# RTK robotic lawn mower: product brief

**Who and why**
- Grounds staff at hotels, firms and sports clubs want large lawns cut daily without laying a boundary wire.
- It steers by RTK satellite positioning. The reference station and the charging dock already exist.

**Work**
- Mow 5,000 m² every 24 hours, day and night.
- Run 1.4 hours on a charge, at a mean 100 W from a 24 V battery.
- Cutter speed 2,600 rpm, for quiet night work.
- Cutting height adjustable without tools, from 25 mm or lower to 70 mm or higher.
- Climb slopes of 40%, and stand still on them when power fails.

**Size**
- At most 850 mm long and 650 mm wide.
- At most 20 kg, so that one person can lift it.

**Safety**
- Meet IEC 60335-2-107 for robotic mowers.
- Notice obstacles ahead in the dark; notice a touch from any side, and being lifted.
- Blades stop within 2 s of a lift or of the stop button.

**Environment**
- Outdoors all season, in sun and rain; washed with a hose (IPX5).

**Must fit**
- The dock's tongue enters the nose on the centre line, about 155 mm above the ground. It has a contact on each side and charges at 6.1 A.

**Business**
- 8,000 a year.
- A premium product: reliability comes before cost, but cost still counts.
- We are a garden machinery maker with assembly, press, machining, welding, paint and moulding shops. Regional suppliers cover castings, forgings, tube, extrusions, rubber, springs, sheet metal, electronics and motors.

**Design reasoning**

**How wide a cut, and where it goes**

The daily area sets the swath. I take a speed of 0.6 m/s, a tenth lost to overlap and a fifth to turning. A 300 mm swath then gives 0.3 × 0.6 × 3,600 × 0.9 × 0.8 = about 465 m²/h. With 1.6 h of mowing and 1.2 h of charging in each cycle, that is about 6,400 m² a day. A 250 mm swath gives about 5,300, which leaves almost nothing for trips to the dock. A 400 mm swath with the same 140 mm guard strip on each side makes the mower 680 mm wide, over the limit. I choose 300 mm in a body 580 mm wide.

The disc goes between the drive wheels and the casters, 235 mm ahead of the rear axle. Behind the axle, at the same distance, it would need 235 + 150 + 140 = 525 mm. That leaves 325 mm ahead of the axle for battery, casters and nose, so the casters would stand only about 200 mm ahead of it. With the disc in the middle, a swivelling caster passes its cutting circle by about 45 mm.

**Two wheels that drive, steer and hold**

I size for a 45% slope, to have something over the 40% asked. At 17.7 kg the pull is 174 N × 0.41 = 71 N. On a 122 mm radius, shared by two wheels, that is 4.3 N m each. An 88 mm brushless hub motor gives 0.8 N m, so direct drive fails. A 7.5:1 planetary set brings it to 6 N m less losses, and I rate the wheel at 5.5. The motor's 350 rpm becomes 47 rpm, or 0.6 m/s. A spring-applied brake of 0.8 N m on the rotor holds 6 N m at the wheel with no power.

Four driven wheels would grip better. But a complete driven wheel comes to an estimated 2.6 kg against 0.2 kg for a caster, and two more would put the mower at about 22.5 kg. So the nose rides on two casters.

The axle is fixed 303 stainless, and its open groove takes the motor lead. Suppose the two rear wheels carry all the weight, 87 N each, tripled for a kerb. Then 260 N acts 52 mm outside the axle block. The grooved section has a modulus of about 200 mm³, so the stress is about 68 MPa, against a yield of at least 190 for this steel. An aluminium block and a steel plate clamp the axle on a flat, metal to metal, because plastic in that clamp would creep. Hub and lid run on two 6002 bearings 49 mm apart, with the tyre's middle between them. At 16,000 a year both are die-cast, with seats and joint faces turned.

**A disc that forgives stones**

A rigid bar would pass a stone's blow to the shaft. Five thin blades on pivots swing back instead, and at a right angle to the radius they reach 135 mm, inside the disc's 136. At 2,600 rpm a 2.5 g blade pulls on its pivot with 0.0025 × 0.132 × 272² = about 24 N. The blades are hardened stainless strip, 35 × 18 × 0.6 mm, and the disc is moulded in glass-filled nylon. A 200 mm plate under the disc turns on its own bearing, so it can rest on the grass while the disc spins.

A 90 W motor drives the disc directly, since it can be wound for the disc's speed and a belt would add wear. For height, a pivoted arm 200 mm long would tilt the disc 8.6° each way over 60 mm. Two 10 mm rods keep it level. A worm gearmotor turns an M8 screw at 150 rpm, about 3 mm/s. The moving parts weigh under 2 kg, so the thread asks roughly 20 N × 3.6 mm × 0.23 = 0.017 N m of the motor's 0.12. The screw's lead angle of 3.2° is far below its friction angle, so it holds without power. A rubber bellows closes the chassis around the travel.

**A dry box under a loose shell**

The shell must move to feel a touch, so it can't also be the seal. I make a closed chassis of two ASA halves and float the shell over it. The halves close on a 4 mm hollow silicone cord in a groove 3 mm deep, with 16 screws.

Switches in a front bumper would miss side contacts and need sealed leads. Four sprung posts let the whole shell move 10 mm sideways and 6 mm up. Magnets work Hall sensors through closed plastic walls, so no cable crosses. Sideways the posts give 7 N/mm together. On a 45% slope the 3.2 kg shell leans 13 / 7 = about 2 mm, which leaves 8 to feel with. When someone lifts the shell evenly, all four plungers reach their stops at about 80 N, well before the mower's 174 N leaves the ground. Raising one end takes less, and that case is still to be worked out.

The body's skin is five mouldings: shell, two bumpers and two red covers. The nose tucks in at its hem, so one piece drawn upward would lock in its tool. The bumper is drawn forward instead, and can be replaced alone. ASA stands the sun, and at 8,000 a year tools for it are sensible. Vacuum-formed skins would need separate bosses and lugs.

**Power, sight and leads**

The pack is 6S, 7.5 Ah, and lies in a bay that opens from below. Two sprung bronze contacts behind the nose slot meet the dock's tongue, centred 153 mm above the ground. A camera with a white light ring looks ahead, and a radar covers what it misses. The vision computer's 6 W goes through a thermal pad to a die-cast sink at the tail. The satellite antenna lies high under plastic. The stop button has two opposed Hall channels. Either one clears a latch outside the controller, which cuts the cutter's supply and applies the wheel brakes.

The leads to the upper half meet in one plug, except the camera's, which comes from the vision computer. All share a loop that lets this lid be lifted 200 mm. The battery lead has its own loop, so the pack is unplugged outside the bay.

**Building and opening it**

Hub motors, cutter carrier and posts are built on the bench. The lower half takes axles, lift and main board; the upper takes sensors, buttons and posts. Then the halves close. Battery, casters, wheels and disc go on from outside, and the shell locks on last with four coin-slotted screws. Blades, wheels, battery and bumpers can all be changed without opening the sealed box.

**Check against the brief**

- 5,000 m² a day: met on paper, about 6,400 before trips to the dock and the slower end of each charge.
- 1.4 h at 100 W: met on paper. With cells of 2 Ah the pack would have 6 Ah and hold 130 Wh, so 1.3 h. Cells of 2.5 Ah make it 7.5 Ah: 6 × 3.6 × 7.5 = 162 Wh, or 1.6 h. It costs more and charges in 1.2 h instead of 1, which leaves the daily area about the same. The two wheel brakes take 12 W whenever it drives, the price of holding without power. The mean of 100 W isn't shown: the cutter's full 92 W and the brakes already pass it, so all loads must be added up. A new pack may fade 14% before it misses 1.4 h, so its life at about seven charges a day must be worked out too.
- 24 V: met only as a class name; six cells give 25.2 V full and about 21.6 on average, their true nominal. The dock's charging voltage is to be confirmed.
- 2,600 rpm: met on paper. A motor wound for 24 V would fall to 2,600 × 21.6 / 24 = 2,340 at the pack's average. So it is wound to reach 2,600 under load at 18 V, or 3 V a cell, the pack's lowest working voltage, and the controller holds it there. It takes 3.8 × 24 / 18 = 5.1 A at work and 8 × 24 / 18 = 10.7 A at its peak. Two MOSFETs of 5 mΩ in the bridge's path then lose 10.7² × 0.01 = 1.1 W, which the main board can shed. On a full pack the disc could reach 2,600 × 25.2 / 18 = 3,640, so the controller cuts the cutter's supply above 2,800. To be tested as the pack runs down.
- Cutting height: met, 20 to 80 mm.
- 40% slope: torque not yet shown, 3.9 N m for the slope and about 1 for rolling in grass (a tenth of the weight), against 5.5 rated, since rolling and gear losses are guesses to be measured; holding torque met, with 6. Grip on wet grass is to be worked out nose down, where the drive wheels carry least, and tested.
- Size: met, 760 × 580 mm. Mass: met, 17.7 kg.
- Blade stop: estimated 1.5 s, to be tested. A motor wound for 24 V would need 8 A for that. Wound for 18 V, it would take 1.5 × 24 / 18 = 2.0 s at the same current, which leaves no margin, so the bridge brakes with a third more, 10.7 A. The stop latch cuts the supply that it brakes into, so the circuit must keep a path for that current.
- Touch and lift: provided for by the shell's travel. Sensor thresholds, obstacle sensing in the dark, IEC 60335-2-107 and IPX5 are to be tested.
- Dock: height met, 153 mm against about 155; the tongue's width in the contacts' 44 mm gap, contact pressure and heating at 6.1 A to be tested.
- 8,000 a year: met by the choice of processes. Cost: not costed.

Weak spots that stay open:
- The wheel's 12 N m peak is twice the reducer's 6 N m rating, so the supplier must confirm short peaks, or the controller cap them.
- Wheel shocks end in plastic threads under the axle blocks. Their pull-out must be worked out, and metal inserts added if it falls short.
- Cutter and wheel peaks add up to about 22 A against a 15 A fuse, and either peak with the other's rated current to about 16, so the controller must cap the sum.
- After the posts' travel the rear bumper lands on the heat sink, so the chassis needs a buffer there.
- The disc doesn't follow bumps, and 140 mm beside a wall stays uncut; the buyer has yet to say whether that will do.

design.py (build123d, millimetres) builds the pieces and their assembly, and ends with product, the parts list, where each made piece names the folder of its shop programs. Its other words: bodies: what moves as one, the first standing still; joins: how the copies of a body hold; joints: a tree, each at 0 in the pose drawn; stops: copies that meet at the end of a range; loops: pins that close a linkage; couples: gears, screws, belts and cables; rolls: how it runs on the floor; springs: their two ends; cables: drawn only; order: each copy with the way it comes from, and how far; show: about six seconds of the product at work; along: threaded on before the wire is fixed; slings: cloth or cord fast to two bodies; yearly: how many are made in a year; spec: the ratings, loads, sizes and flows of such a product; drives: what moves each axis; unit: two parts of one bought reducer or screw. Part 1 of 4:

FILE: design.py
"""X to its right, y forward, z up; the origin is on the floor under the rear axle."""

import math
from functools import cache

from build123d import *


# ---------------------------------------------------------------- Shell: sizes
WALL = 3  # shell, bumpers and chassis
COVER_WALL = 2.6
COVER_BED, BED_WALL, BED_RIM = 4.2, 2.6, 1.7  # depth, floor and side of the bed that a red cover lies in
SEAM = 0.4  # half the gap between two panels
SKIRT_Z, TAIL_SKIRT_Z = 52, 58

# The hull's right half, rib by rib from the tail to the nose. A rib climbs through: foot (x, y), how far the hem is drawn in,
# tuck, crease, edge of fender or sill with its blend, root of the sill, shoulder with its blend, and its end under the canopy.
HULL = [
    ((0, -170), 8, (0, -190, 160), (0, -203, 175), (0, -171, 262), 30, (0, -135, 268), (0, -122, 270), 5, (0, -103, 273)),
    ((60, -170), 8, (60, -190, 160), (60, -203, 175), (60, -171, 262), 30, (52, -135, 268), (48, -122, 270), 5, (35, -103, 273)),
    ((120, -167), 8, (125, -186, 156), (127, -199, 171), (122, -171, 261), 30, (108, -133, 268), (100, -121, 270), 5, (70, -101, 273)),
    ((172, -162), 9, (176, -179, 150), (180, -191, 165), (171, -167, 259), 32, (149, -126, 268), (136, -115, 271), 5, (95, -95, 275)),
    ((188, -160), 9, (192, -176, 147), (196, -188, 162), (187, -165, 258), 32, (161, -123, 268), (147, -113, 271), 5, (102, -93, 275)),
    ((195, -159), 0, (203, -173, 145), (207, -185, 160), (199, -162, 257), 33, (170, -120, 268), (155, -110, 271), 5, (107, -91, 275)),
    ((208, -155), 0, (223, -166, 142), (227, -178, 157), (222, -155, 254), 34, (186, -112, 267), (169, -103, 271), 5, (115, -86, 276)),
    ((221, -149), 0, (240, -157, 140), (243, -169, 155), (238, -146, 253), 34, (196, -104, 267), (176, -96, 272), 5, (119, -80, 277)),
    ((226, -147), 0, (245, -154, 139), (248, -166, 153), (244, -141, 252), 34, (199, -100, 267), (179, -92, 272), 5, (121, -77, 277)),
    ((231, -151), 0, (250, -161, 138), (252, -162, 152), (249, -136, 251), 34, (202, -96, 267), (181, -88, 272), 5, (122, -74, 277)),
    ((236, -142), 0, (256, -153, 139), (258, -154, 153), (255, -127, 251), 34, (205, -90, 267), (183, -83, 272), 5, (123, -70, 277)),
    ((239, -120), 0, (263, -131, 142), (266, -132, 158), (261, -104, 251), 34, (210, -77, 268), (187, -72, 273), 5, (126, -59, 278)),
    ((252, -75), 0, (270, -75, 165), (271, -75, 195), (264, -60, 252), 32, (215, -46, 269), (193, -42, 274), 5, (132, -34, 280)),
    ((281, -20), 0, (279, -18, 185), (269, -15, 220), (265, -12, 254), 30, (219, -5, 270), (198, -3, 274), 5, (140, 0, 281)),
    ((288, 15), 0, (283, 17, 180), (270, 22, 216), (267, 34, 254), 28, (223, 38, 269), (203, 41, 273), 5, (147, 40, 280)),
    ((289, 40), 0, (285, 40, 165), (272, 45, 200), (269, 70, 248), 24, (229, 76, 261), (209, 77, 266), 5, (155, 74, 274)),
    ((290, 65), 0, (286, 65, 140), (274, 72, 174), (271, 102, 226), 22, (238, 114, 236), (220, 115, 244), 5, (168, 112, 256)),
    ((290, 95), 0, (288, 98, 105), (276, 106, 140), (273, 138, 192), 18, (246, 152, 200), (233, 152, 216), 7, (185, 150, 232)),
    ((290, 130), 0, (289, 135, 68), (279, 142, 98), (276, 172, 146), 15, (250, 186, 153), (239, 186, 207), 14, (190, 186, 226)),
    ((290, 160), 0, (289, 162, 56), (281, 166, 74), (279, 203, 104), 11, (251, 212, 119), (239, 212, 204), 16, (192, 212, 223)),
    ((290, 190), 0, (289, 192, 56), (282, 194, 73), (280, 222, 101), 8, (251, 228, 116), (239, 230, 203), 16, (192, 230, 221)),
    ((290, 235), 0, (289, 235, 55), (283, 235, 69), (282, 250, 101), 6, (251, 254, 115), (239, 256, 201), 16, (193, 256, 218)),
    ((290, 280), 0, (289, 280, 53), (285, 280, 65), (284, 295, 100), 6, (250, 295, 114), (238, 295, 198), 16, (193, 290, 215)),
    ((290, 345), 0, (289, 345, 50), (287, 345, 60), (285, 350, 98), 6, (250, 348, 112), (237, 345, 194), 16, (193, 328, 211)),
    ((290, 370), 0, (289, 370, 50), (287, 370, 59), (285, 368, 98), 6, (250, 366, 112), (236, 372, 191), 16, (193, 344, 209)),
    ((289, 385), 0, (288, 385, 50), (287, 385, 58), (285, 382, 112), 6, (252, 380, 126), (237, 381, 190), 16, (194, 352, 210)),
    ((289, 398), 0, (288, 398, 50), (287, 398, 58), (284, 394, 130), 6, (255, 390, 142), (245, 388, 190), 16, (198, 360, 216)),
    ((288, 412), 0, (287, 412, 50), (286, 412, 58), (283, 406, 143), 6, (255, 402, 154), (245, 398, 191), 16, (198, 372, 218)),
    ((285, 437), 0, (284, 437, 50), (283, 437, 58), (280, 432, 143), 7, (252, 425, 154), (241, 421, 191), 16, (194, 400, 219)),
    ((272, 472), 0, (272, 473, 52), (271, 474, 66), (268, 472, 139), 8, (241, 462, 150), (229, 456, 192), 16, (182, 430, 220)),
    ((242, 502), 0, (246, 506, 54), (250, 512, 76), (246, 509, 130), 9, (219, 496, 146), (207, 490, 193), 16, (160, 446, 221)),
    ((195, 523), 0, (198, 529, 56), (202, 537, 82), (200, 535, 121), 10, (180, 524, 143), (170, 517, 194), 15, (128, 452, 224)),
    ((125, 534), 0, (126, 541, 56), (128, 550, 84), (127, 549, 116), 10, (120, 544, 140), (115, 535, 194), 13, (88, 450, 226)),
    ((60, 537), 0, (60, 544, 56), (60, 553, 84), (60, 553, 114), 10, (60, 550, 140), (58, 543, 193), 12, (44, 450, 226)),
    ((0, 537), 0, (0, 544, 56), (0, 553, 84), (0, 553, 114), 10, (0, 550, 140), (0, 543, 193), 12, (0, 450, 226)),
]
HULL_FOOT_Z, HULL_HEM_Z, HULL_TOP_Z = 36, 86, 255

# The raised canopy, section by section: y, then foot, shoulder, ridge and root of the ridge as (x, z), crown height, bulge of the flank.
CANOPY = [
    (-225, (96, 205), (84, 270), (62, 274), (54, 273), 275, 0),
    (-180, (109, 236), (96, 280), (68, 283), (60, 282), 284, 0),
    (-150, (123, 252), (110, 282), (73, 287), (65, 285), 288, 1),
    (-120, (136, 260), (120, 284), (76, 291), (68, 289), 292, 1),
    (-40, (154, 266), (135, 290), (83, 302), (76, 299), 304, 2),
    (50, (173, 268), (150, 296), (90, 311), (82, 306), 311, 3),
    (118, (191, 246), (154, 294), (97, 314), (88, 309), 315, 3),
    (175, (209, 224), (160, 291), (103, 315), (93, 310), 317, 4),
    (255, (213, 215), (171, 288), (113, 315), (101, 310), 322, 5),
    (305, (214, 209), (187, 266), (119, 313), (105, 307), 321, 7),
    (345, (216, 204), (202, 240), (122, 302), (100, 306), 317, 8),
    (385, (220, 194), (208, 222), (126, 290), (90, 305), 313, 8),
    (425, (214, 190), (202, 217), (128, 274), (88, 298), 310, 7),
    (468, (197, 184), (186, 213), (128, 256), (86, 288), 307, 6),
    (500, (176, 178), (166, 212), (124, 240), (84, 272), 298, 3),
    (545, (120, 168), (110, 176), (90, 190), (60, 220), 250, 1),
]
CANOPY_FOOT_Z = 160
TAIL_FACE = [(166, -172), (178, -207), (208, -202), (330, -154)]  # (z, y) of the rear pod's face
TAIL_PLAN = [(0, 0), (72, 1), (104, 9), (190, 60)]  # (x, how far ahead of that y)
NOSE_SCOOP = {150: [(0, 465), (72, 465), (112, 515), (140, 560)], 330: [(0, 457), (78, 457), (104, 432), (215, 540)]}

# Outlines are corners (u, v, radius). Those that start and end on the middle line are the right half.
REAR_COVER = [(0, -200), (80, -200), (92, -168, 20), (113, -142, 60), (150, 66, 4), (122, 58, 60), (88, 47, 60), (0, 46)]
REAR_COVER_Z = 273
FRONT_COVER = [(0, 77), (92, 78, 60), (126, 96, 90), (157, 122), (171, 150, 60), (175, 200, 200), (183, 275, 90), (204, 340), (235, 340), (235, 470), (170, 522), (102, 422, 90), (89, 375, 200), (82, 240, 48), (0, 223)]
FRONT_COVER_Z = 223
SIDE_WINDOW = [(150, 124), (160, 124), (192, 170, 25), (206, 338), (196, 338), (172, 280, 60), (160, 190, 90)]
CONTROL_OPENING = [(0, -122), (50, -118, 22), (60, -4, 24), (0, 0)]
HOOD_OPENING = [(0, 290), (40, 292, 20), (36, 384, 12), (0, 386)]
HOOD_LIP = Plane.XY.offset(328).rotated((-4, 0, 0))
CONTROL_LIP = Plane.XY.offset(297).rotated((7, 0, 0))  # the lower edges of those two openings
SHOULDER_FIELD = [(139, -116, 4), (218, -108, 46), (226, 44, 28), (179, 52, 8), (162, -22, 2), (188, -30, 16), (182, -80, 22), (147, -86, 2)]
WINDOW_BAND = [(146, 112), (200, 112), (240, 330), (240, 384), (205, 376), (190, 352, 30), (169, 276, 60), (157, 194, 200)]
TAIL_LEAN = 21
BADGE_FIELD = [(112, -112, 3), (132, 8, 3), (100, 2, 14), (84, -104, 12)]
ANTENNA_FIELD = [(0, 84), (66, 84, 3), (70, 190, 55), (0, 200)]
FIELD_DEPTH = 0.6
ARCH = [(-132, 30), (-122, 110, 150), (-98, 196, 38), (26, 185, 26), (94, 108, 30), (102, 30)]  # (y, z)
REAR_BUMPER = [(-260, 20), (-2, 20), (-2, 180), (-36, 229, 4), (-140, 237, 300), (-260, 250)]  # (y, z)
FRONT_BUMPER = [(600, 20), (600, 187), (505, 184, 14), (470, 130, 90), (436, 20)]  # (y, z)
LIGHT_RECESS = [(-208, 90, 96, 202, TAIL_LEAN), (-193, 81, 90, 212, TAIL_LEAN), (-189, 74, 86, 222, TAIL_LEAN), (-160, 69, 82, 227, 0)]  # y, half width at the floor and at the top, floor height, lean
VENT = [(-212, 76, 88, 112, 172), (-171, 44, 55, 135, 168)]  # y, half width below and above, lower and upper edge
CHARGE_SLOT = [(565, 66, 68, 112, 180), (532, 56, 57, 131, 176)]
CAMERA_OPENING = (164, 74, 28)  # width, height, corner
CAMERA_Z, CAMERA_OPENING_Y = 264, 434
TAIL_RIBS, CHIN_RIBS = [(0, -173), (85, -172), (170, -166)], [(0, 551), (85, 550), (170, 540)]
REAR_POST, FRONT_POST = (156, -58), (137, 385)
LOCK_Z, LOCK_DISH, LOCK_HEAD, LOCK_THREAD = 270, 30, 15, 5  # LOCK_Z is the floor of the dish that a shell lock lies in
LOCK_RING, FRONT_DISH_TURN = (20, 24, 1.2), 30  # round a rear lock: inside, outside, height; the square front dishes look down the cover's slope
FRONT_COVER_SCREWS = [(48, 104, 300), (128, 150, 294), (132, 285, 294), (150, 440, 242)]  # x, y, foot of the boss
REAR_COVER_SCREWS = [(106, 25, 292), (88, -130, 275)]
REAR_BUMPER_SCREWS = [(134, -153, 229), (206, -142, 226)]
FRONT_BUMPER_SCREWS = [(84, 518, 174), (170, 494, 172)]
END_SCREW, END_FLANGE_Y, END_FLANGE = (265, 80), 451, 2.2  # (x, z) of the screw in each end of the front bumper; face and thickness of the skirt's flange for it
BUMP_AT, BUMP_MAGNET_Z = (0, 195), 285  # the magnet that tells a collision, amid the four posts, so that a push anywhere moves it
MAGNET, SMALL_MAGNET, MAGNET_HEIGHT, GLUE_GAP = 8, 6, 3, 0.1
SOCKET_NECK, SOCKET_KEY = 13.4, (6.6, 4)  # its hexagon: to the corners, height
BOSS, PILOT, CLEAR = 7.2, 2.8, 4.2  # for thread-forming screws of 3.5
LAP = 7  # how far the right half of a room reaches over the middle
LUG = 2.5  # what the shell's screws clamp


# ---------------------------------------------------------------- Modelling helpers
def whole(half):
    """A closed outline from its right half."""
    right = half[1:-1]
    bow = lambda middle, beside: [(*middle, 2000)] if middle[1] != beside[1] else []
    return [*bow(half[0], right[0]), *right, *bow(half[-1], right[-1]), *((-p[0], *p[1:]) for p in right[::-1])]


def contour(corners, grow=0.0):
    """A closed wire through corners (u, v, radius), moved outward by grow."""
    points = [Vector(*c[:2]) for c in corners]
    sense = math.copysign(1, sum(a.cross(b).Z for a, b in zip(points, points[1:] + points[:1])))
    edges, ends = [], []
    for k, corner in enumerate(corners):
        before, after = points[k] - points[k - 1], points[(k + 1) % len(points)] - points[k]
        u, v = before.normalized(), after.normalized()
        turn = math.atan2(u.cross(v).Z, u.dot(v))
        at = points[k] + (u + v).cross(Vector(0, 0, sense)) * (grow / (1 + u.dot(v)))
        if len(corner) < 3:
            ends.append((at, u, at))
            continue
        slope = math.tan(abs(turn) / 2)
        radius = max(min(corner[2], 0.48 * min(before.length, after.length) / slope) + grow * math.copysign(1, turn * sense), 0.3)
        ends.append((at - u * radius * slope, u, at + v * radius * slope))
    for k, (start, way, end) in enumerate(ends):
        if start is not end:
            edges.append(Edge.make_tangent_arc(start, way, end))
        edges.append(Edge.make_line(end, ends[(k + 1) % len(ends)][0]))
    return Wire(edges)


def prism(corners, start, end, grow=0.0, draft=0.0, plane=Plane.XY):
    """The outline, drawn from start to end along the plane's normal; it narrows by the draft on the way."""
    wire = plane.offset(start) * contour(corners, grow)
    if not draft:
        return Solid.extrude(Face(wire), plane.z_dir * (end - start))
    return Solid.make_loft([wire, plane.offset(end) * contour(corners, grow - abs(end - start) * math.tan(math.radians(draft)))], ruled=True)


def oblong(width, length, radius=None, at=(0, 0)):
    return [(at[0] + u * width / 2, at[1] + v * length / 2, *([radius] if radius else [])) for u, v in ((-1, -1), (1, -1), (1, 1), (-1, 1))]


def peg(at, d, start, end, draft=0.0, plane=Plane.XY):
    """A round boss or hole, d across at start; it narrows by the draft towards end."""
    foot = Plane(plane.from_local_coords((*at[:2], start)), z_dir=plane.z_dir * math.copysign(1, end - start))
    length = abs(end - start)
    return Solid.make_cone(d / 2, d / 2 - length * math.tan(math.radians(draft)), length, foot) if draft else Solid.make_cylinder(d / 2, length, foot)


def slab(low, high, more=0):
    """A layer that is wider and longer than the whole mower."""
    return prism(oblong(700 + more, 840 + more, at=(0, 170)), low, high)


def polar(radius, count, first=0.0):
    return [(radius * math.cos(a), radius * math.sin(a)) for a in (math.radians(first + 360 * k / count) for k in range(count))]


def moved(places, by):
    return [(p[0] + by[0], p[1] + by[1], *by[2:]) for p in places]


def pairs(places):
    """Each place, and its twin on the left."""
    return [(side * p[0], *p[1:]) for p in places for side in (1, -1)]


def twins(shape):
    return [shape, shape.mirror(Plane.YZ)]


def right_of(solid, x=0.0):
    return solid.cut(Solid.make_box(500, 1400, 700, Plane((x - 500, -600, -200))))


def both_sides(half):
    """The whole of a piece that is symmetric, from its right half."""
    faces = [f for f in half.faces() if not (f.geom_type == GeomType.PLANE and abs(f.center().X) < 0.001 and abs(f.normal_at().X) > 0.999)]
    return Solid(Shell([twin for f in faces for twin in twins(f)]))


SIDE = Plane.YZ  # (y, z), normal +x
ACROSS = Plane((0, 0, 0), x_dir=(1, 0, 0), z_dir=(0, -1, 0))  # (x, z), normal -y


def funnel(sections, radius, grow=0.0):
    """A duct along y through sections (y, half width below, half width above, lower edge, upper edge), with their forward lean if they have one."""
    outline = lambda a, b, low, high: contour([(-a, low, radius), (a, low, radius), (b, high, radius / 2), (-b, high, radius / 2)], grow)
    return Solid.make_loft([(ACROSS.offset(-y) * outline(a, b, low, high)).rotate(Axis((0, y, low), (1, 0, 0)), -sum(lean)) for y, a, b, low, high, *lean in sections], ruled=True)


def flip(p):
    return Vector(-p.X, p.Y, p.Z)


def blended(corners, blends):
    """The control points of a line through the corners, each rounded over its blend."""
    points = [corners[0]]
    for a, p, b, blend in zip(corners, corners[1:], corners[2:], blends):
        near = lambda q: p + (q - p).normalized() * min(0.55 * blend, 0.4 * (q - p).length)
        points += [near(a), near(b)] if blend else [p]
    return points + [corners[-1]]


def inset(net, depth):
    """The net of control points of the surface that lies depth under the given one."""
    mean = lambda ways: sum((w.normalized() for w in ways), Vector()) / len(ways)
    ribs = []
    for before, rib, after in zip(net, net[1:], net[2:]):
        ribs.append([])
        for j, p in enumerate(rib):
            near = rib[max(j - 1, 0):j + 2]
            up, on = mean([b - a for a, b in zip(near, near[1:])]), mean([p - before[j], after[j] - p])
            ribs[-1].append(p - on.cross(up).normalized() * (depth / math.sqrt(up.length * on.length)))
    return ribs


def faired(net):
    """Ribs at and between the given ones, on a smooth run from the second to the last but one."""
    ribs = []
    for a, b, c in zip(net, net[1:], net[2:]):
        ribs += [[(p + q) / 2 for p, q in zip(a, b)], [(p + q * 6 + r) / 8 for p, q, r in zip(a, b, c)]]
    return ribs[1:]


def curve(points):
    spans = len(points) - 2
    return Edge.make_bspline(points, [0, 0, *range(spans + 1), spans, spans], 2)


# ---------------------------------------------------------------- Shell: the skin that all its panels are cut from
@cache
def hull(depth=0.0):
    """Skirt, sills, fenders and nose deck, depth under the outer surface."""
    net = []
    for foot, drawn_in, tuck, crease, edge, edge_blend, root, shoulder, shoulder_blend, end in HULL:
        foot, tuck = Vector(*foot, HULL_FOOT_Z), Vector(tuck)
        hem = foot + (tuck - foot) * min((HULL_HEM_Z - foot.Z) / (tuck.Z - foot.Z), 0.5)
        top = Vector(end[0] * 0.3, 20 + end[1] * 0.85, HULL_TOP_Z)
        corners = [foot + Vector(0, drawn_in * 1.6, 0), hem, tuck, *map(Vector, (crease, edge, root, shoulder, end)), top]
        net.append(blended(corners, (3, 5, 4, edge_blend, 7, shoulder_blend, 8)))
    closed = lambda ribs: [[flip(p) for p in ribs[1]], *ribs, [flip(p) for p in ribs[-2]]]
    ribs, levels = faired(closed(inset(closed(net), depth))), (HULL_FOOT_Z - depth, HULL_TOP_Z - depth)
    for rib in ribs:
        rib[0].Z, rib[-1].Z = levels
    sides = twins(Shell.make_loft([Wire(curve(rib)) for rib in ribs]).face())
    caps = [Face(Wire([e for side in sides for e in side.edges() if all(abs((e @ t).Z - z) < 0.01 for t in (0, 0.5, 1))])) for z in levels]
    return Solid(Shell(sides + caps))


@cache
def canopy(depth=0.0):
    """The raised middle, from the rear pod to the camera hood, depth under the outer surface."""
    net = []
    for y, *corners, crown, bulge in CANOPY:
        foot, shoulder, ridge, root = (Vector(x, y, z) for x, z in corners)
        flank = (shoulder + ridge) / 2 + (ridge - shoulder).cross(Vector(0, -1, 0)).normalized() * bulge
        half = blended([Vector(foot.X + 3, y, CANOPY_FOOT_Z), foot, shoulder, flank, ridge, root, Vector(root.X / 2, y, crown)], (6, 5, 0, 4, 4))
        net.append(half + [flip(p) for p in half[::-1]])
    run_on = lambda ribs: [[p * 2 - q for p, q in zip(*ribs[:2])], *ribs, [p * 2 - q for p, q in zip(*ribs[:-3:-1])]]
    ribs = faired(run_on(inset(run_on(net), depth)))
    for rib in ribs:
        rib[0].Z = rib[-1].Z = CANOPY_FOOT_Z + depth
    for rib, section in ((ribs[0], CANOPY[0]), (ribs[-1], CANOPY[-1])):
        for p in rib:
            p.Y = section[0]
    body = Solid.make_loft([Wire([curve(rib), Edge.make_line(rib[-1], rib[0])]) for rib in ribs])
    behind = lambda y: [(-190, -300), (190, -300), *((x, y + dy) for x, dy in TAIL_PLAN[::-1]), *((-x, y + dy) for x, dy in TAIL_PLAN[1:])]
    tail = Solid.make_loft([Plane.XY.offset(z + depth * (k < 2) * (1 - k / 2)) * contour(behind(y), depth * 1.05) for k, (z, y) in enumerate(TAIL_FACE)], ruled=True)
    under = prism(oblong(400, 200, at=(0, -200)), 100, TAIL_FACE[0][0] + depth + 1)
    ahead = lambda half: [(230, 600), (-230, 600), *((-x, y, 14) for x, y in half[:0:-1]), *((x, y, 14) for x, y in half[1:])]
    scoop = Solid.make_loft([Plane.XY.offset(z) * contour(ahead(half), depth) for z, half in NOSE_SCOOP.items()], ruled=True)
    return body.cut(under).cut(tail).cut(scoop).solid()


def light_recess(grow=0.0):
    """The rear lamp's recess, in a bevelled frame; without grow it runs on through the wall behind it."""
    sections = [(y + grow * 0.7 * (lean > 0), low, high, floor, 294, lean) for y, low, high, floor, lean in LIGHT_RECESS]
    return funnel(through(sections, not grow), 14, grow * 0.9)


@cache
def skin():
    """The right half of the outer body."""
    return right_of(hull().fuse(canopy()).cut(light_recess())).solid()


@cache
def lining():
    """The room under the skin."""
    return right_of(hull(WALL).fuse(canopy(WALL)).cut(light_recess(WALL)), -LAP).solid()


def cover_zones(grow=0.0):
    """Where the rear and the front red cover lie."""
    return [prism(whole(outline), z - grow, 340, grow) for outline, z in ((REAR_COVER, REAR_COVER_Z), (FRONT_COVER, FRONT_COVER_Z))]


def arch():
    return prism(ARCH, 190, 340, plane=SIDE)


def dish(place, grow=0.0, floor=0.0):
    """The hollow round a shell lock; floor lifts its bottom."""
    if place == REAR_POST:
        return peg(place, LOCK_DISH + 2 * grow, LOCK_Z + floor, LOCK_Z + 34, -12)
    square = Plane(Pos(*place) * Rot(0, 0, FRONT_DISH_TURN))
    return prism(oblong(LOCK_DISH, LOCK_DISH - 2, 8), LOCK_Z + floor, LOCK_Z + 34, grow, -12, square)


def lock_ring():
    inner, outer, height = LOCK_RING
    return peg(REAR_POST, outer, LOCK_Z - 0.5, LOCK_Z + height, 15).cut(peg(REAR_POST, inner, LOCK_Z - 0.5, LOCK_Z + height, -15))


def opening(outline, foot, height, grow=0.0):
    """A funnel that widens upward from the plane foot."""
    return prism(whole(outline), 0, height, grow, -24, foot)


def cover_well(place, grow=0.0):
    """The pocket in the shell that a red cover's boss stands in."""
    return peg(place, BOSS + 1.5 + 2 * grow, place[2] - grow, place[2] + 22, -3)


def boss(place, end, depth=12, d=BOSS, pilot=PILOT, draft=0.5):
    """A screw boss from its open face at the place's height to end, with its pilot hole."""
    way = math.copysign(1, end - place[2])
    return peg(place, d, place[2], end, -draft).cut(peg(place, pilot, place[2], place[2] + way * depth, 0.5))


def socket_guide(place):
    """A flared hexagon under a lock's dish, which finds the socket of its post and keeps it from turning with the lock."""
    seat, (corner, height) = LOCK_Z - WALL, SOCKET_KEY
    bore = prism(moved(polar(corner, 6), place), seat, seat - height - 1, 0.15, -6).fuse(peg(place, LOCK_THREAD + 0.6, seat - 1, seat + 2))
    return peg(place, SOCKET_NECK + 5, seat + 1, seat - height, 1).cut(bore)


def magnet_boss():
    floor = BUMP_MAGNET_Z + MAGNET_HEIGHT
    return peg(BUMP_AT, MAGNET + 3.4, BUMP_MAGNET_Z, floor + 27, -0.5).cut(peg(BUMP_AT, MAGNET + GLUE_GAP, BUMP_MAGNET_Z, floor)).cut(peg(BUMP_AT, MAGNET - 1, floor, floor + 28, 0.5))


def screw_slot(at, way):
    """The outline of a slot that opens along the mould's pull; way is +1 or -1 along its second axis."""
    return [(at[0] + u * (CLEAR / 2 + v / 40), at[1] + way * v, 2) for u, v in ((-1, -2.5), (1, -2.5), (1, 16), (-1, 16))]


def end_flange():
    """A rib from the sill down the skirt. The front bumper's end bears on it in a collision, and its screw keeps the seam in line."""
    x, z = END_SCREW
    flange = prism(oblong(24, END_FLANGE - 0.1, at=(x + 5, END_FLANGE_Y - END_FLANGE / 2)), z - 7, z + 70, draft=-0.5)
    return flange.cut(prism(screw_slot(END_SCREW, -1), -END_FLANGE_Y - 1, -END_FLANGE_Y + 5, plane=ACROSS))


def camera_opening(reach=40):
    return prism(oblong(*CAMERA_OPENING, at=(0, CAMERA_Z)), -CAMERA_OPENING_Y, -CAMERA_OPENING_Y - reach, draft=-1, plane=ACROSS)


@cache
def shell_sides():
    """The shell's outer body, and the room that is taken from it."""
    cover_screws, bumper_screws = FRONT_COVER_SCREWS + REAR_COVER_SCREWS, REAR_BUMPER_SCREWS + FRONT_BUMPER_SCREWS
    dishes = [(REAR_POST, 0), (FRONT_POST, COVER_WALL + 2 * SEAM)]
    with BuildPart() as outside:
        add(skin())
        add([zone.cut(canopy(COVER_BED)) for zone in cover_zones(SEAM)], mode=Mode.SUBTRACT)
        add(prism(SHOULDER_FIELD, 250, 290).cut(hull(FIELD_DEPTH), canopy(FIELD_DEPTH)), mode=Mode.SUBTRACT)
        add([*(dish(p, grow) for p, grow in dishes), *map(cover_well, cover_screws)], mode=Mode.SUBTRACT)
        add(lock_ring())
        add([opening(HOOD_OPENING, HOOD_LIP.offset(-2), 26), prism(whole(CONTROL_OPENING), 270, 320, 9), prism(SIDE_WINDOW, 226, 310)], mode=Mode.SUBTRACT)
    with BuildPart() as room:
        add(lining())
        add([zone.cut(canopy(COVER_BED + BED_WALL)) for zone in cover_zones(SEAM + BED_RIM)], mode=Mode.SUBTRACT)
        seats = [dish(p, grow + WALL * 0.8, -WALL).cut(peg(p, LOCK_THREAD + 0.6, LOCK_Z - 4, LOCK_Z + 1)) for p, grow in dishes]
        wells = [cover_well(p, LUG).cut(peg(p, CLEAR, p[2] - 4, p[2] + 1)) for p in cover_screws]
        add([*seats, *wells, opening(HOOD_OPENING, HOOD_LIP, 24, WALL + 1)], mode=Mode.SUBTRACT)
        add([boss(p, p[2] + 34, 35) for p in bumper_screws], mode=Mode.SUBTRACT)
        add([*(socket_guide(p) for p, _ in dishes), magnet_boss(), end_flange()], mode=Mode.SUBTRACT)
        for zone in (REAR_BUMPER, FRONT_BUMPER):
            add(prism(zone, -340, 340, SEAM, plane=SIDE).cut(*(peg(p, BOSS + 1.5, p[2] - 0.5, p[2] + 30) for p in bumper_screws)))
        add([arch(), slab(0, SKIRT_Z)])
    return outside.part, room.part


def make_shell():
    outside, room = shell_sides()
    with BuildPart() as shell:
        add(outside)
        add(camera_opening(), mode=Mode.SUBTRACT)
        add(room, mode=Mode.SUBTRACT)
    return both_sides(shell.part)


def bumper_lugs(screws, way):
    """Shelves that reach in from a bumper's wall (way: +1 forward), each slotted for its screw."""
    shelf = lambda x, y, z: prism(oblong(20, LUG + 0.8, at=(x, z - LUG / 2)), way * 43 - y, -way * 7 - y, draft=0.6, plane=ACROSS)
    return [shelf(*p).cut(prism(screw_slot(p, way), p[2] - 5, p[2] + 1)) for p in screws]


def through(sections, more):
    """A duct's sections, with the last one moved on by more."""
    return [*sections[:-1], (sections[-1][0] + more, *sections[-1][1:])]


def beside(zone, *cuts):
    """All that lies outside a bumper's zone."""
    return slab(0, 345).cut(prism(zone, -370, 370, -SEAM, plane=SIDE).cut(*cuts))


def skid_ribs(places, way, skirt):
    """The ribs on a bumper's hem; way leads into its wall (+1 forward)."""
    outline = lambda y: [(y + way * 3, skirt - 2), (y + way * 16, skirt - 2), (y + way * 4, HULL_HEM_Z), (y - way * 1.5, HULL_HEM_Z)]
    return [prism(outline(y), max(x - 1, 0), x + 1, plane=SIDE) for x, y in places]


@cache
def rear_bumper_sides():
    with BuildPart() as outside:
        add(skin())
        add(skid_ribs(TAIL_RIBS, 1, TAIL_SKIRT_Z))
        add(funnel(through(VENT, 1), 12), mode=Mode.SUBTRACT)
    with BuildPart() as room:
        add(lining())
        add([funnel(VENT, 12, WALL * 1.1), *bumper_lugs(REAR_BUMPER_SCREWS, 1)], mode=Mode.SUBTRACT)
        add(beside(REAR_BUMPER, arch(), slab(-10, TAIL_SKIRT_Z, 20)))
    return outside.part, room.part


def make_rear_bumper():
    outside, room = rear_bumper_sides()
    with BuildPart() as bumper:
        add(outside)
        add(room, mode=Mode.SUBTRACT)
    return both_sides(bumper.part)


@cache
def front_bumper_sides():
    with BuildPart() as outside:
        add(right_of(hull()))
        add(skid_ribs(CHIN_RIBS, -1, SKIRT_Z))
        add(funnel(through(CHARGE_SLOT, -1), 8), mode=Mode.SUBTRACT)
    with BuildPart() as room:
        add(right_of(hull(WALL), -LAP))
        add(funnel(CHARGE_SLOT, 8, WALL), mode=Mode.SUBTRACT)
        add(beside(FRONT_BUMPER, slab(-10, SKIRT_Z, 20)))
        # The lugs and the end's boss reach back past the seam, inside the shell
        add([*bumper_lugs(FRONT_BUMPER_SCREWS, -1), ACROSS * boss((*END_SCREW, -END_FLANGE_Y), -END_FLANGE_Y - 34, 35)], mode=Mode.SUBTRACT)
    return outside.part, room.part


def make_front_bumper():
    outside, room = front_bumper_sides()
    with BuildPart() as bumper:
        add(outside)
        add(room, mode=Mode.SUBTRACT)
    return both_sides(bumper.part)


def cover_room(screws, lowest, hollows):
    """What lies under a red cover: the room less its bosses and the walls of its hollows."""
    with BuildPart() as room:
        add(right_of(canopy(COVER_WALL), -LAP))
        add([*hollows, *(boss(p, p[2] + 24, 25) for p in screws)], mode=Mode.SUBTRACT)
        add(slab(150, lowest + SEAM))
    return room.part


@cache
def rear_cover_sides():
    with BuildPart() as outside:
        add(right_of(canopy()) & cover_zones(-SEAM)[0])
        add(prism(BADGE_FIELD, 270, 320).cut(canopy(FIELD_DEPTH)), mode=Mode.SUBTRACT)
        add(opening(CONTROL_OPENING, CONTROL_LIP.offset(-2), 22), mode=Mode.SUBTRACT)
    return outside.part, cover_room(REAR_COVER_SCREWS, REAR_COVER_Z, [opening(CONTROL_OPENING, CONTROL_LIP, 20, COVER_WALL + 1)])


def make_rear_cover():
    outside, room = rear_cover_sides()
    with BuildPart() as cover:
        add(outside)
        add(room, mode=Mode.SUBTRACT)
    return both_sides(cover.part)


@cache
def front_cover_sides():
    with BuildPart() as outside:
        add(right_of(canopy()) & cover_zones(-SEAM)[1])
        add([field.cut(canopy(FIELD_DEPTH)) for field in (prism(whole(ANTENNA_FIELD), 290, 330), prism(WINDOW_BAND, 210, 310))], mode=Mode.SUBTRACT)
        add(dish(FRONT_POST, 0.5, COVER_WALL).fuse(peg(FRONT_POST, LOCK_HEAD + 2, LOCK_Z - 2, LOCK_Z + 5)), mode=Mode.SUBTRACT)
    return outside.part, cover_room(FRONT_COVER_SCREWS, FRONT_COVER_Z, [dish(FRONT_POST, COVER_WALL, 0.2)])


def make_front_cover():
    outside, room = front_cover_sides()
    with BuildPart() as cover:
        add(outside)
        add(room, mode=Mode.SUBTRACT)
    return both_sides(cover.part)


# ---------------------------------------------------------------- Chassis: sizes
DRAFT = 1.5
LEAN = math.tan(math.radians(DRAFT))
CHASSIS_PLAN = [(0, -138), (176, -138, 24), (176, 335, 40), (160, 398, 30), (118, 450, 24), (0, 450)]  # at the flange
FLOOR_Z, FRONT_FLOOR_Z, FLANGE_Z, SPLIT_Z = 62, 118, 187, 190
DECK_Z = SPLIT_Z + WALL
STEP = [(68, 40), (73, FRONT_FLOOR_Z, 10), (480, FRONT_FLOOR_Z), (480, 40)]  # (y, z) of the room for cutter and casters
SEAL_GROOVE, SEAL_CORD = (-0.5, 4.5), 4  # the groove's sides, from the plan
CHASSIS_SCREWS = [(84, -149), (177, -139), (187, -56), (187, 56), (187, 190), (187, 325), (160, 416), (72, 461)]  # one at each corner, and close on either side of the hubs
BIG_BOSS, BIG_PILOT, BIG_CLEAR = 8.6, 3.4, 4.8  # for thread-forming screws of 4.2
BAY, BAY_Y, BAY_TOP_Z = (172, 116), -16, 118  # the pocket for the battery and, ahead of it, for the loop of its lead
BATTERY, BATTERY_Y, CRADLE = (166, 86, 53.6), -28, 2  # CRADLE: the lip round the battery
BATTERY_LEAD, BATTERY_LEAD_D, SWITCH_LEAD = (-60, 26), 5, 2
LEAD_HOLE, PLUG_HOLE, AXLE_HOLE = 12, 20, 24  # for grommets; the battery's plug passes the second
HATCH, HATCH_SCREWS = (216, 160), pairs([(x, side * y) for x, y in ((98, 34), (42, 70)) for side in (1, -1)])  # about the bay's middle
GASKET, GASKET_GAP = 3, 2  # gaskets of closed-cell foam, as cut and as squeezed
O_RING, O_GROOVE = 2, (2.8, 1.5)  # cord; width and depth of its groove
BOARD = 1.6
MAIN_BOARD, MAIN_BOARD_AT = (192, 112), (0, -42, 131)
MAIN_BOARD_HOLES = [*pairs([(82, 48), (82, -26)]), (24, 48), (2, -26)]
AXLE_Z, HUB_X = 122, 200
AXLE_D, AXLE_SHANK, AXLE_FLAT, AXLE_SHELF_Z = 15, 14.8, 5.5, 104  # the flat's height over the axle's middle
CLAMP, CLAMP_X, CLAMP_HOLES = (46, 42, 4), 145, pairs([(15, -12), (15, 12)])
BLOCK, BLOCK_BELLY, BLOCK_HOLES = (66, 6), (34, 12.5), pairs([(15, -26), (15, 26)])  # the axle block: span and thickness of its wings, width and depth of its belly
BLOCK_TOP = AXLE_FLAT - 0.5  # it ends under the flat, so that the clamp bears on the axle
BLOCK_SEAT_Z = AXLE_Z + BLOCK_TOP - BLOCK[1]
CUTTER_Y, CUT_Z, CUT_RANGE = 235, 50, (20, 80)
WELL_D, WELL_OPENING, WELL_TOP_Z = 132, 82, 158
BELLOWS_SCREWS = polar(55, 6, 90)
ROD_D, ROD_AT, ROD_SOCKET_Z, ROD_TOP_Z = 10, (45, 75), 143, 246  # from the cutter's axis
LEAD_AT, LEAD_BOSS_Z = (0, 83), 130
CASTER_AT, CASTER_TOWER_Z = (180, 425), 103
SINK_Z, SINK_PAD, SINK_HOLES = 151, (60, 30), [(x, y) for x in (-54, 54) for y in (-20, 20)]
CONTACT_Z, CONTACT_X, CONTACT_HOLES = 153, 22, [(13, -7), (13, 7)]
STUD_SEAL, STUD_RECESS = (4, 1.5), (7.8, 1.15)  # an O-ring round each stud
FLOOR_RIBS = [((80, 76), (80, 446)), ((66, CUTTER_Y + 30), (173, CUTTER_Y + 30)), ((0, 372), (163, 372)), ((0, 110), (173, 110))]
HARNESS_HOLDERS = [(162, 130), (162, 300)]

# The upper chassis rises from its deck in tiers: right half of the outline, top, radius of the top edge.
REAR_WALL_Y, TOWER_Y, CONSOLE_Z = -134, 436, 262
TIERS = [
    ([(0, 36), (140, 36, 20), (166, 90, 30), (166, 320, 24), (100, 354, 20), (0, 354)], 240, 8),
    ([(0, REAR_WALL_Y), (108, REAR_WALL_Y, 20), (126, 60, 60), (144, 110, 40), (144, 308, 24), (92, 344, 14), (0, 344)], CONSOLE_Z, 5),
    ([(0, 46), (84, 46, 30), (104, 200, 200), (104, 334, 24), (0, 334)], 282, 10),
    ([(0, 306), (79, 306, 8), (79, TOWER_Y, 7), (0, TOWER_Y)], 292, 4),
    ([(0, 322), (24, 322, 10), (24, 366, 10), (0, 366)], 299, 4),
]
POST_WELL, POST_FLOOR_Z, POST_CAP_SCREW = 22.4, 155, 25
HALL_Z, BUMP_HALL_Z, HALL_SCREW, SMALL_BOSS = 144, 271.5, 9, 6.6
ANTENNA_AT, ANTENNA_HOLES = (0, 120, 252), [(x, y) for x in (-41, 41) for y in (-41, 41)]
RECEIVER_AT, RECEIVER_HOLES = (62, 230, 268), [(x, y) for x in (-22, 22) for y in (-48, 48)]  # in the lid, beside its antennas
STAY_AT, STAY, STAY_FOOT_Z = (78, 362), (24, 15, 7), 229  # a flute in each side of the tower, which holds the top of the lift
LID_HOLDER, LID_LANE, LID_LANE_HOLDERS = (-30, 20, 251), (-58, 271), (130, 290)  # for the lid's harness: where its loop ends; x and z of its way forward
REAR_LAMP_Z, REAR_LAMP_SCREW, FRONT_LAMP_SCREW = 241, 66, 44
RADAR_Z, RADAR_SCREW = 213, 24
BUTTONS = {"stop": (-88, (68, 32), 285, 298), "start": (-48, (60, 24), 297, 310)}  # y, size, top of the console, top of the button
BUTTON_STEM, BUTTON_TRAVEL, BUTTON_SPRING, BUTTON_WALL = 10, 4, 22, 2
POWER_Y, POWER_LEAD_Y, CONSOLE_SCREWS = -20, -23.5, [(48, -90), (48, -32)]
KEY_BOARD_AT, KEY_BOARD_SCREW = (0, -68, 256.5), 22
BREATHER_AT, BREATHER_D, POWER_SWITCH_D = (148, 8), 12, 10


def wall(y, z, way, base):
    """The outer face of a drafted chassis wall that stands at y at the height base, seen from outside; way is +1 at the front."""
    lean = LEAN * math.copysign(1, z - base)
    return Plane((0, y - way * lean * (z - base), z), x_dir=(-way, 0, 0), z_dir=(0, way, lean))


SINK_WALL = wall(CHASSIS_PLAN[0][1], SINK_Z, -1, FLANGE_Z)
CONTACT_WALL = wall(CHASSIS_PLAN[-1][1], CONTACT_Z, 1, FLANGE_Z)
REAR_LAMP_WALL = wall(REAR_WALL_Y, REAR_LAMP_Z, -1, SPLIT_Z)
CAMERA_WALL = wall(TOWER_Y, CAMERA_Z, 1, SPLIT_Z)
RADAR_WALL = wall(TOWER_Y, RADAR_Z, 1, SPLIT_Z)
POSTS = pairs([REAR_POST, FRONT_POST])


def tub(corners, rim, end, radius, grow=0.0, draft=DRAFT):
    """A drafted body from its rim to its closed end, whose edge is rounded."""
    body = prism(corners, rim, end, grow, draft)
    return body.fillet(radius, body.faces().sort_by(Axis.Z)[-(end > rim)].edges())


def band(corners, inner, outer, low, high):
    """A strip that follows an outline, from inner to outer beyond it."""
    return prism(corners, low, high, outer).cut(prism(corners, low, high, inner))


def rib(a, b, root, tip, thick=2.0, draft=0.5):
    """An upright rib from a to b, from the height of its root to that of its tip."""
    along = Vector(*b) - Vector(*a)
    return prism(oblong(along.length, thick), root, tip, draft=draft, plane=Plane((Vector(*a) + Vector(*b)) / 2, x_dir=along, z_dir=(0, 0, 1)))


def ports(face, holes):
    """The steel that draws a wall's openings, (x, y, width, height) each, on the plate that carries it."""
    upright = Plane(face.origin, x_dir=face.x_dir, z_dir=(0, round(face.z_dir.Y), 0))
    pins = [prism(oblong(w, h, 3, (x, y)), -WALL - 1, 14, plane=upright) if w != h else peg((x, y), w, -WALL - 1, 14, plane=upright) for x, y, w, h in holes]
    width, height = (2 * max(abs(h[k]) + h[k + 2] / 2 for h in holes) + 4 for k in (0, 1))
    return prism(oblong(width, height), 13, 70, plane=upright).fuse(*pins)


def lower_slides():
    axle = peg((0, AXLE_Z), AXLE_HOLE, 168, 260, plane=SIDE)
    sink = ports(SINK_WALL, [(0, 0, *SINK_WINDOW[:2]), *((*p, 4.6, 4.6) for p in SINK_HOLES)])
    studs = pairs(moved(CONTACT_HOLES, (CONTACT_X, 0)))
    recess, depth = STUD_RECESS
    steps = ports(CONTACT_WALL, [(*p, recess, recess) for p in studs]).split(CONTACT_WALL.offset(-depth))
    contacts = steps.fuse(ports(CONTACT_WALL, [(*p, 4.4, 4.4) for p in studs]))
    return [*zip(twins(axle), ("+X", "-X")), (sink, "-Y"), (contacts, "+Y")]


def upper_slides():
    lamp = ports(REAR_LAMP_WALL, [(0, 0, 24, 14), *((x, 0, CLEAR, CLEAR) for x in (-REAR_LAMP_SCREW, REAR_LAMP_SCREW))])
    camera = ports(CAMERA_WALL, [(0, 0, 70, 32), *((x, 0, CLEAR, CLEAR) for x in (-FRONT_LAMP_SCREW, FRONT_LAMP_SCREW))])
    radar = ports(RADAR_WALL, [(x, 0, 3.6, 3.6) for x in (-RADAR_SCREW, RADAR_SCREW)])
    return [(lamp, "-Y"), (camera, "+Y"), (radar, "+Y")]


def ears(low, high):
    """The flange's lugs round the chassis screws."""
    return [peg(p, 11.5, low, high) for p in pairs(CHASSIS_SCREWS)]


def stay(grow=0.0):
    """The right one of the tower's two flutes, as it stands into the room; with a grow of -WALL, its hollow."""
    return tub(oblong(*STAY, STAY_AT), TIERS[3][1] + 1, STAY_FOOT_Z - grow, WALL + 1 + grow, grow)


def underside_pockets(grow=0.0):
    """Battery bay, cutter well and the shelves under the axles, as they are sunk into the floor from below."""
    shelf = tub(oblong(90, 68, 8, (159, 0)), FLOOR_Z - 1, AXLE_SHELF_Z + grow, 2 + grow, grow)
    bay = tub(oblong(*BAY, 6, (0, BAY_Y)), FLOOR_Z - 1, BAY_TOP_Z + grow, 1 + grow, grow)
    return [*twins(shelf), bay, peg((0, CUTTER_Y), WELL_D + 2 * grow, FRONT_FLOOR_Z - 1, WELL_TOP_Z + grow, DRAFT)]

# ---------------------------------------------------------------- Chassis: pieces
def make_lower_chassis():
    plan, floor, cutter = whole(CHASSIS_PLAN), FRONT_FLOOR_Z + WALL, (0, CUTTER_Y)
    with BuildPart() as room:
        add(tub(plan, SPLIT_Z + 1, FLOOR_Z + WALL, 6, -WALL + (SPLIT_Z + 1 - FLANGE_Z) * LEAN))
        add(prism(STEP, -200, 200, WALL, plane=SIDE), mode=Mode.SUBTRACT)
        add(underside_pockets(WALL), mode=Mode.SUBTRACT)
        for a, b in FLOOR_RIBS:
            add(twins(rib(a, (b[0] + 4 * (b[0] > a[0]), b[1] + 2 * (b[1] > a[1])), floor - 1, floor + 8)), mode=Mode.SUBTRACT)
    with BuildPart() as chassis:
        add(tub(plan, FLANGE_Z, FLOOR_Z, 6 + WALL))
        add(prism(STEP, -200, 200, plane=SIDE), mode=Mode.SUBTRACT)
        add(underside_pockets(), mode=Mode.SUBTRACT)
        # Flange with the seal's groove, and a boss under each screw
        add([prism(plan, FLANGE_Z - WALL, SPLIT_Z, SEAL_GROOVE[1] + 2.5), *ears(SPLIT_Z - WALL, SPLIT_Z)])
        add([peg(p, BIG_BOSS, FLANGE_Z + 1, SPLIT_Z - 17, 0.5) for p in pairs(CHASSIS_SCREWS)])
        # Caster towers, outside the seal
        x, y = CASTER_AT
        add(twins(prism([(x - 14, y - 48), (x + 15, y - 4, 12), (x + 2, y + 15, 12), (x - 52, y + 12)], FLANGE_Z - WALL, FLANGE_Z)))
        add(twins(peg(CASTER_AT, 19.5, FLANGE_Z - 1, CASTER_TOWER_Z, 0.5)))
        for root in ((x - 20, y - 36), (x - 46, y + 1)):
            add(twins(rib(root, CASTER_AT, FLANGE_Z - 1, floor + 8, 2.8)))
        add(band(plan, *SEAL_GROOVE, FLANGE_Z, SPLIT_Z), mode=Mode.SUBTRACT)
        add(room.part, mode=Mode.SUBTRACT)
        # Bosses for the axle blocks, tied in pairs
        block_screws, hatch_screws = pairs(moved(BLOCK_HOLES, (CLAMP_X, 0, BLOCK_SEAT_Z))), moved(HATCH_SCREWS, (0, BAY_Y))
        add([peg(p, BIG_BOSS, p[2], AXLE_SHELF_Z + 1, -0.5) for p in block_screws])
        add([twin for dx, y in BLOCK_HOLES[::2] for twin in twins(rib((CLAMP_X - dx, y), (CLAMP_X + dx, y), AXLE_SHELF_Z + 1, BLOCK_SEAT_Z, 2.2))])
        add([peg(p, BIG_BOSS, FLOOR_Z + 1, FLOOR_Z + 15, 0.5) for p in hatch_screws])
        add([peg(p, BOSS, WELL_TOP_Z + 1, WELL_TOP_Z + 12.5, 0.5) for p in moved(BELLOWS_SCREWS, cutter)])
        add([boss(p, floor - 1, 10) for p in moved(MAIN_BOARD_HOLES, MAIN_BOARD_AT)])
        # Sockets for the lift's rods, ribbed to the well and to the floor's ribs, and one for the foot of its screw
        to_well = (WELL_D / 2 + 1.5) / math.hypot(*ROD_AT)
        for x, y in moved(pairs([ROD_AT]), cutter):
            ends = [(x * to_well, CUTTER_Y + ROD_AT[1] * to_well), (math.copysign(FLOOR_RIBS[0][0][0] + 0.5, x), y), (x, FLOOR_RIBS[2][0][1] + 0.5)]
            add([*(rib((x, y), end, floor - 1, ROD_SOCKET_Z - 4, 2.2) for end in ends), peg((x, y), ROD_D + 6, ROD_SOCKET_Z, floor - 1, -0.5)])
            add([peg((x, y), ROD_D + 0.1, floor, ROD_SOCKET_Z, -0.5), peg((x, y), 4.5, FRONT_FLOOR_Z, floor)], mode=Mode.SUBTRACT)
        add(peg(moved([LEAD_AT], cutter)[0], 12, LEAD_BOSS_Z, floor - 1, -0.5).cut(peg(moved([LEAD_AT], cutter)[0], 7, floor, LEAD_BOSS_Z)))
        add([rib((x + dx, y - 6), (x + dx, y + 6), floor - 1, floor + 24, 2.4) for x, y in pairs(HARNESS_HOLDERS) for dx in (-6, 6)])
        add([peg(p, BIG_PILOT, p[2], p[2] - 13, 0.5) for p in block_screws], mode=Mode.SUBTRACT)
        add([peg(p, BIG_PILOT, SPLIT_Z, SPLIT_Z - 15, 0.5) for p in pairs(CHASSIS_SCREWS)], mode=Mode.SUBTRACT)
        add([peg(p, BIG_PILOT, FLOOR_Z, FLOOR_Z + 13, 0.5) for p in hatch_screws], mode=Mode.SUBTRACT)
        add([peg(p, PILOT, WELL_TOP_Z, WELL_TOP_Z + 10.5, 0.5) for p in moved(BELLOWS_SCREWS, cutter)], mode=Mode.SUBTRACT)
        for end, way in ((FLANGE_Z, -1), (CASTER_TOWER_Z, 1)):
            add([twin for bore in (peg(CASTER_AT, 12, end, end + way * 10), peg(CASTER_AT, 11.6, end + way * 10, (FLANGE_Z + CASTER_TOWER_Z) / 2, 0.5)) for twin in twins(bore)], mode=Mode.SUBTRACT)
        add([peg(cutter, WELL_OPENING, WELL_TOP_Z, WELL_TOP_Z + WALL), peg(BATTERY_LEAD, PLUG_HOLE, BAY_TOP_Z, BAY_TOP_Z + WALL)], mode=Mode.SUBTRACT)
        add([slide for slide, _ in lower_slides()], mode=Mode.SUBTRACT)
    return chassis.part


def spring_seat(button):
    """The height of the collar that guides a button's stem and carries its spring."""
    return BUTTONS[button][3] - BUTTON_WALL - BUTTON_SPRING


def make_upper_chassis():
    plan = whole(CHASSIS_PLAN)
    with BuildPart() as chassis:
        add([prism(plan, SPLIT_Z, DECK_Z, SEAL_GROOVE[1] + 2.5), *ears(SPLIT_Z, DECK_Z)])
        add(band(plan, -WALL - 2.2, -WALL - 0.4, SPLIT_Z - WALL, SPLIT_Z))  # pilots in the lower chassis
        for half, top, radius in TIERS:
            add(tub(whole(half), SPLIT_Z, top, radius))
        for half, top, radius in TIERS:
            add(tub(whole(half), SPLIT_Z, top - WALL, radius - WALL, -WALL).cut(*twins(stay())), mode=Mode.SUBTRACT)
        add(twins(stay(-WALL)), mode=Mode.SUBTRACT)
        # A closed well for each post, with its Hall board underneath
        add([peg(p, POST_WELL + 2 * WALL, SPLIT_Z + 1, POST_FLOOR_Z - WALL, 0.7) for p in POSTS])
        add([peg(p, POST_WELL, DECK_Z, POST_FLOOR_Z, 0.7) for p in POSTS], mode=Mode.SUBTRACT)
        cap_screws = [(x, y + dy) for x, y in POSTS for dy in (-POST_CAP_SCREW, POST_CAP_SCREW)]
        add([peg(p, BOSS, SPLIT_Z + 1, DECK_Z - 12.5, 0.5) for p in cap_screws])
        add([peg(p, PILOT, DECK_Z, DECK_Z - 10.5, 0.5) for p in cap_screws], mode=Mode.SUBTRACT)
        hall_screws = [(x, y + dy) for x, y in POSTS for dy in (-HALL_SCREW, HALL_SCREW)]
        add([peg(p, SMALL_BOSS, HALL_Z, POST_FLOOR_Z - 1, -0.5) for p in hall_screws])
        add([peg(p, PILOT, HALL_Z, HALL_Z + 9, 0.5) for p in hall_screws], mode=Mode.SUBTRACT)
        add([boss((BUMP_AT[0], BUMP_AT[1] + dy, BUMP_HALL_Z), TIERS[2][1] - 1, d=SMALL_BOSS) for dy in (-HALL_SCREW, HALL_SCREW)])
        add([peg((BUMP_AT[0], BUMP_AT[1] + dy), PILOT, BUMP_HALL_Z, BUMP_HALL_Z + 8.7, 0.5) for dy in (-HALL_SCREW, HALL_SCREW)], mode=Mode.SUBTRACT)
        add([boss(p, TIERS[2][1] - 1, TIERS[2][1] - WALL - p[2]) for p in moved(ANTENNA_HOLES, ANTENNA_AT) + moved(RECEIVER_HOLES, RECEIVER_AT)])
        # Holders for the harness
        x, y, z = LID_HOLDER
        add([rib((x - 6, y + dy), (x + 6, y + dy), CONSOLE_Z - 1, z - 7, 2.2) for dy in (-7.5, 7.5)])
        x, z = LID_LANE
        add([rib((x + dx, y - 6), (x + dx, y + 6), TIERS[2][1] - 1, z - 7, 2.2) for y in LID_LANE_HOLDERS for dx in (-7.5, 7.5)])
        # Under the console: collars for the buttons, with ribs that spread a slap, and bosses for the console and the key board
        for name, (y, *_) in BUTTONS.items():
            add(twins(rib((BUTTON_STEM / 2 + 1.5, y), (36, y), CONSOLE_Z - 1, CONSOLE_Z + 9, 2.2)))
            add(peg((0, y), BUTTON_STEM + 5, spring_seat(name), CONSOLE_Z - 1, -0.5).cut(peg((0, y), BUTTON_STEM + 0.5, CONSOLE_Z, spring_seat(name), -0.5)))
        add([peg(p, BOSS, CONSOLE_Z - 1, CONSOLE_Z - 10, 0.5) for p in pairs(CONSOLE_SCREWS)])
        add([peg(p, PILOT, CONSOLE_Z, CONSOLE_Z - 8, 0.5) for p in pairs(CONSOLE_SCREWS)], mode=Mode.SUBTRACT)
        key_screws = moved(pairs([(KEY_BOARD_SCREW, 0)]), KEY_BOARD_AT)
        add([peg(p, BOSS, start, end, 0.5) for p in key_screws for start, end in ((CONSOLE_Z - 1, p[2]), (CONSOLE_Z - 1, p[2] + 11))])
        add([peg(p, PILOT, p[2], p[2] + 9, 0.5) for p in key_screws], mode=Mode.SUBTRACT)
        add([peg((0, POWER_LEAD_Y), LEAD_HOLE, CONSOLE_Z - WALL, CONSOLE_Z), peg(BREATHER_AT, BREATHER_D, SPLIT_Z, DECK_Z)], mode=Mode.SUBTRACT)
        add([peg(p, BIG_CLEAR, SPLIT_Z, DECK_Z) for p in pairs(CHASSIS_SCREWS)], mode=Mode.SUBTRACT)
        add([slide for slide, _ in upper_slides()], mode=Mode.SUBTRACT)
    return chassis.part


def make_chassis_seal():
    path = contour(whole(CHASSIS_PLAN), sum(SEAL_GROOVE) / 2)
    with BuildPart() as seal:
        with BuildSketch(path ^ 0):
            Circle(SEAL_CORD / 2)
        sweep(path=path)
    return seal.part


def make_battery_hatch():
    """A ring of ribs backs the gasket, and cross ribs carry the battery to it."""
    cradle, (width, length, _, land) = oblong(*BATTERY[:2], 5, (0, BATTERY_Y - BAY_Y)), HATCH_GASKET
    ring = oblong(width - land, length - land)
    with BuildPart() as hatch:
        add(prism(oblong(*HATCH, 12), 0, -9, draft=2))
        add(prism(oblong(*HATCH, 12), -9, -WALL, -2.8, 2), mode=Mode.SUBTRACT)
        add(prism(ring, -1, -8, 0.9, 0.5).cut(prism(ring, -1, -8, -0.9, -0.5)))
        add([rib((x, 1.5 - HATCH[1] / 2), (x, HATCH[1] / 2 - 1.5), -1, -7.5, 1.8) for x in HATCH_RIBS])
        add(prism(cradle, 0, 9, CRADLE, 1).cut(prism(cradle, 0, 9, 0.15, -0.5)))
        add([peg(p, BIG_BOSS, 0, GASKET_GAP) for p in HATCH_SCREWS])
        add([peg(p, BIG_CLEAR, -WALL, GASKET_GAP) for p in HATCH_SCREWS], mode=Mode.SUBTRACT)
    return hatch.part


def flat_gasket(width, height, radius, land):
    with BuildPart() as gasket:
        with BuildSketch():
            RectangleRounded(width, height, radius)
            RectangleRounded(width - 2 * land, height - 2 * land, max(radius - land, 2), mode=Mode.SUBTRACT)
        extrude(amount=GASKET)
    return gasket.part


HATCH_GASKET, BEZEL_GASKET, LENS_GASKET = (BAY[0] + 14, BAY[1] + 14, 15, 8), (142, 50, 20, 4), (152, 30, 8, 4)  # width, height, corner, land
BATTERY_PAD, HATCH_RIBS = (120, 20, 6), range(-55, 56, 22)


def make_hatch_gasket():
    return flat_gasket(*HATCH_GASKET)


def make_bezel_gasket():
    return flat_gasket(*BEZEL_GASKET)


def make_lens_gasket():
    return flat_gasket(*LENS_GASKET)


def make_battery_pad():
    with BuildPart() as pad:
        with BuildSketch():
            RectangleRounded(*BATTERY_PAD[:2], 4)
        extrude(amount=BATTERY_PAD[2])
    return pad.part


SINK, SINK_CORNER, FIN_COUNT, FIN_PITCH, FIN_TOP = (124, 56, 3), 7, 15, 6.5, 22
SINK_FOOT, SINK_BOSS_TOP, SINK_THREAD, SINK_DRILLED = 9, 14, 8.5, 11  # its threads are blind
SINK_WINDOW, THERMAL_PAD = (SINK_PAD[0] + 2, SINK_PAD[1] + 2, 3), 2


def make_sink_gasket():
    """It closes round the pad and round each screw."""
    with BuildPart() as gasket:
        with BuildSketch():
            RectangleRounded(*SINK[:2], SINK_CORNER)
            RectangleRounded(*SINK_WINDOW, mode=Mode.SUBTRACT)
            with Locations(*SINK_HOLES):
                Circle(SINK_FOOT / 2 + 0.2, mode=Mode.SUBTRACT)
        extrude(amount=GASKET)
    return gasket.part


def make_heat_sink(tapped=True):
    base = GASKET_GAP + SINK[2]
    with BuildPart() as sink:
        add(prism(oblong(*SINK[:2], SINK_CORNER), GASKET_GAP, base, draft=2))
        add(prism(oblong(*SINK_PAD, 3), GASKET_GAP, -WALL + THERMAL_PAD * 0.85, draft=5))
        add([prism(oblong(2.8, SINK[1] - 6, 1, ((k - FIN_COUNT // 2) * FIN_PITCH, 0)), base - 0.5, FIN_TOP, draft=1.8) for k in range(FIN_COUNT)])
        add([peg(p, SINK_FOOT, 0, GASKET_GAP) for p in SINK_HOLES] + [peg(p, 8.4, base - 0.5, SINK_BOSS_TOP, 2) for p in SINK_HOLES])
        if tapped:
            add([peg(p, 4, 0, SINK_THREAD).fuse(peg(p, 3.3, 0, SINK_DRILLED)) for p in SINK_HOLES], mode=Mode.SUBTRACT)
    return sink.part


CONTACT_STRIP, CONTACT_WIDTH, CONTACT_FOOT, CONTACT_BEND = 1, 24, 20, 3
CONTACT_REACH, CONTACT_TIP, CONTACT_FLARE = 48, 14, 30


def make_charging_contact():
    flare = math.radians(CONTACT_FLARE)
    tip = (CONTACT_TIP * math.sin(flare), CONTACT_REACH + CONTACT_TIP * math.cos(flare))
    with BuildPart() as contact:
        with BuildSketch(Plane.XZ):
            with BuildLine():
                FilletPolyline((CONTACT_FOOT, 0), (0, 0), (0, CONTACT_REACH), tip, radius=CONTACT_BEND + CONTACT_STRIP)
                offset(amount=CONTACT_STRIP, side=Side.RIGHT)
            make_face()
        extrude(amount=CONTACT_WIDTH / 2, both=True)
        add([peg(p, 4, 0, CONTACT_STRIP) for p in CONTACT_HOLES], mode=Mode.SUBTRACT)  # for M4 clinch studs
    return contact.part


# ---------------------------------------------------------------- Lamps, camera window and buttons
BEZEL, BEZEL_PLATE, BEZEL_TOP = BEZEL_GASKET[:3], (8, 10.5), 14
LIGHT_RING, LIGHT_RING_WIDTH = (128, 40, 15), 5.5
LED_STRING = [(61, 6.5), *((x, 17) for x in range(49, 0, -14))]  # one in each quarter of the ring
FRONT_LEDS = pairs([(x, side * y) for x, y in LED_STRING for side in (1, -1)])
CAMERA_SCREW, LENS_HOLE = 12, 16
REAR_LENS, OVALS, OVAL_PITCH = (*LENS_GASKET[:3], 12), 8, 15.5
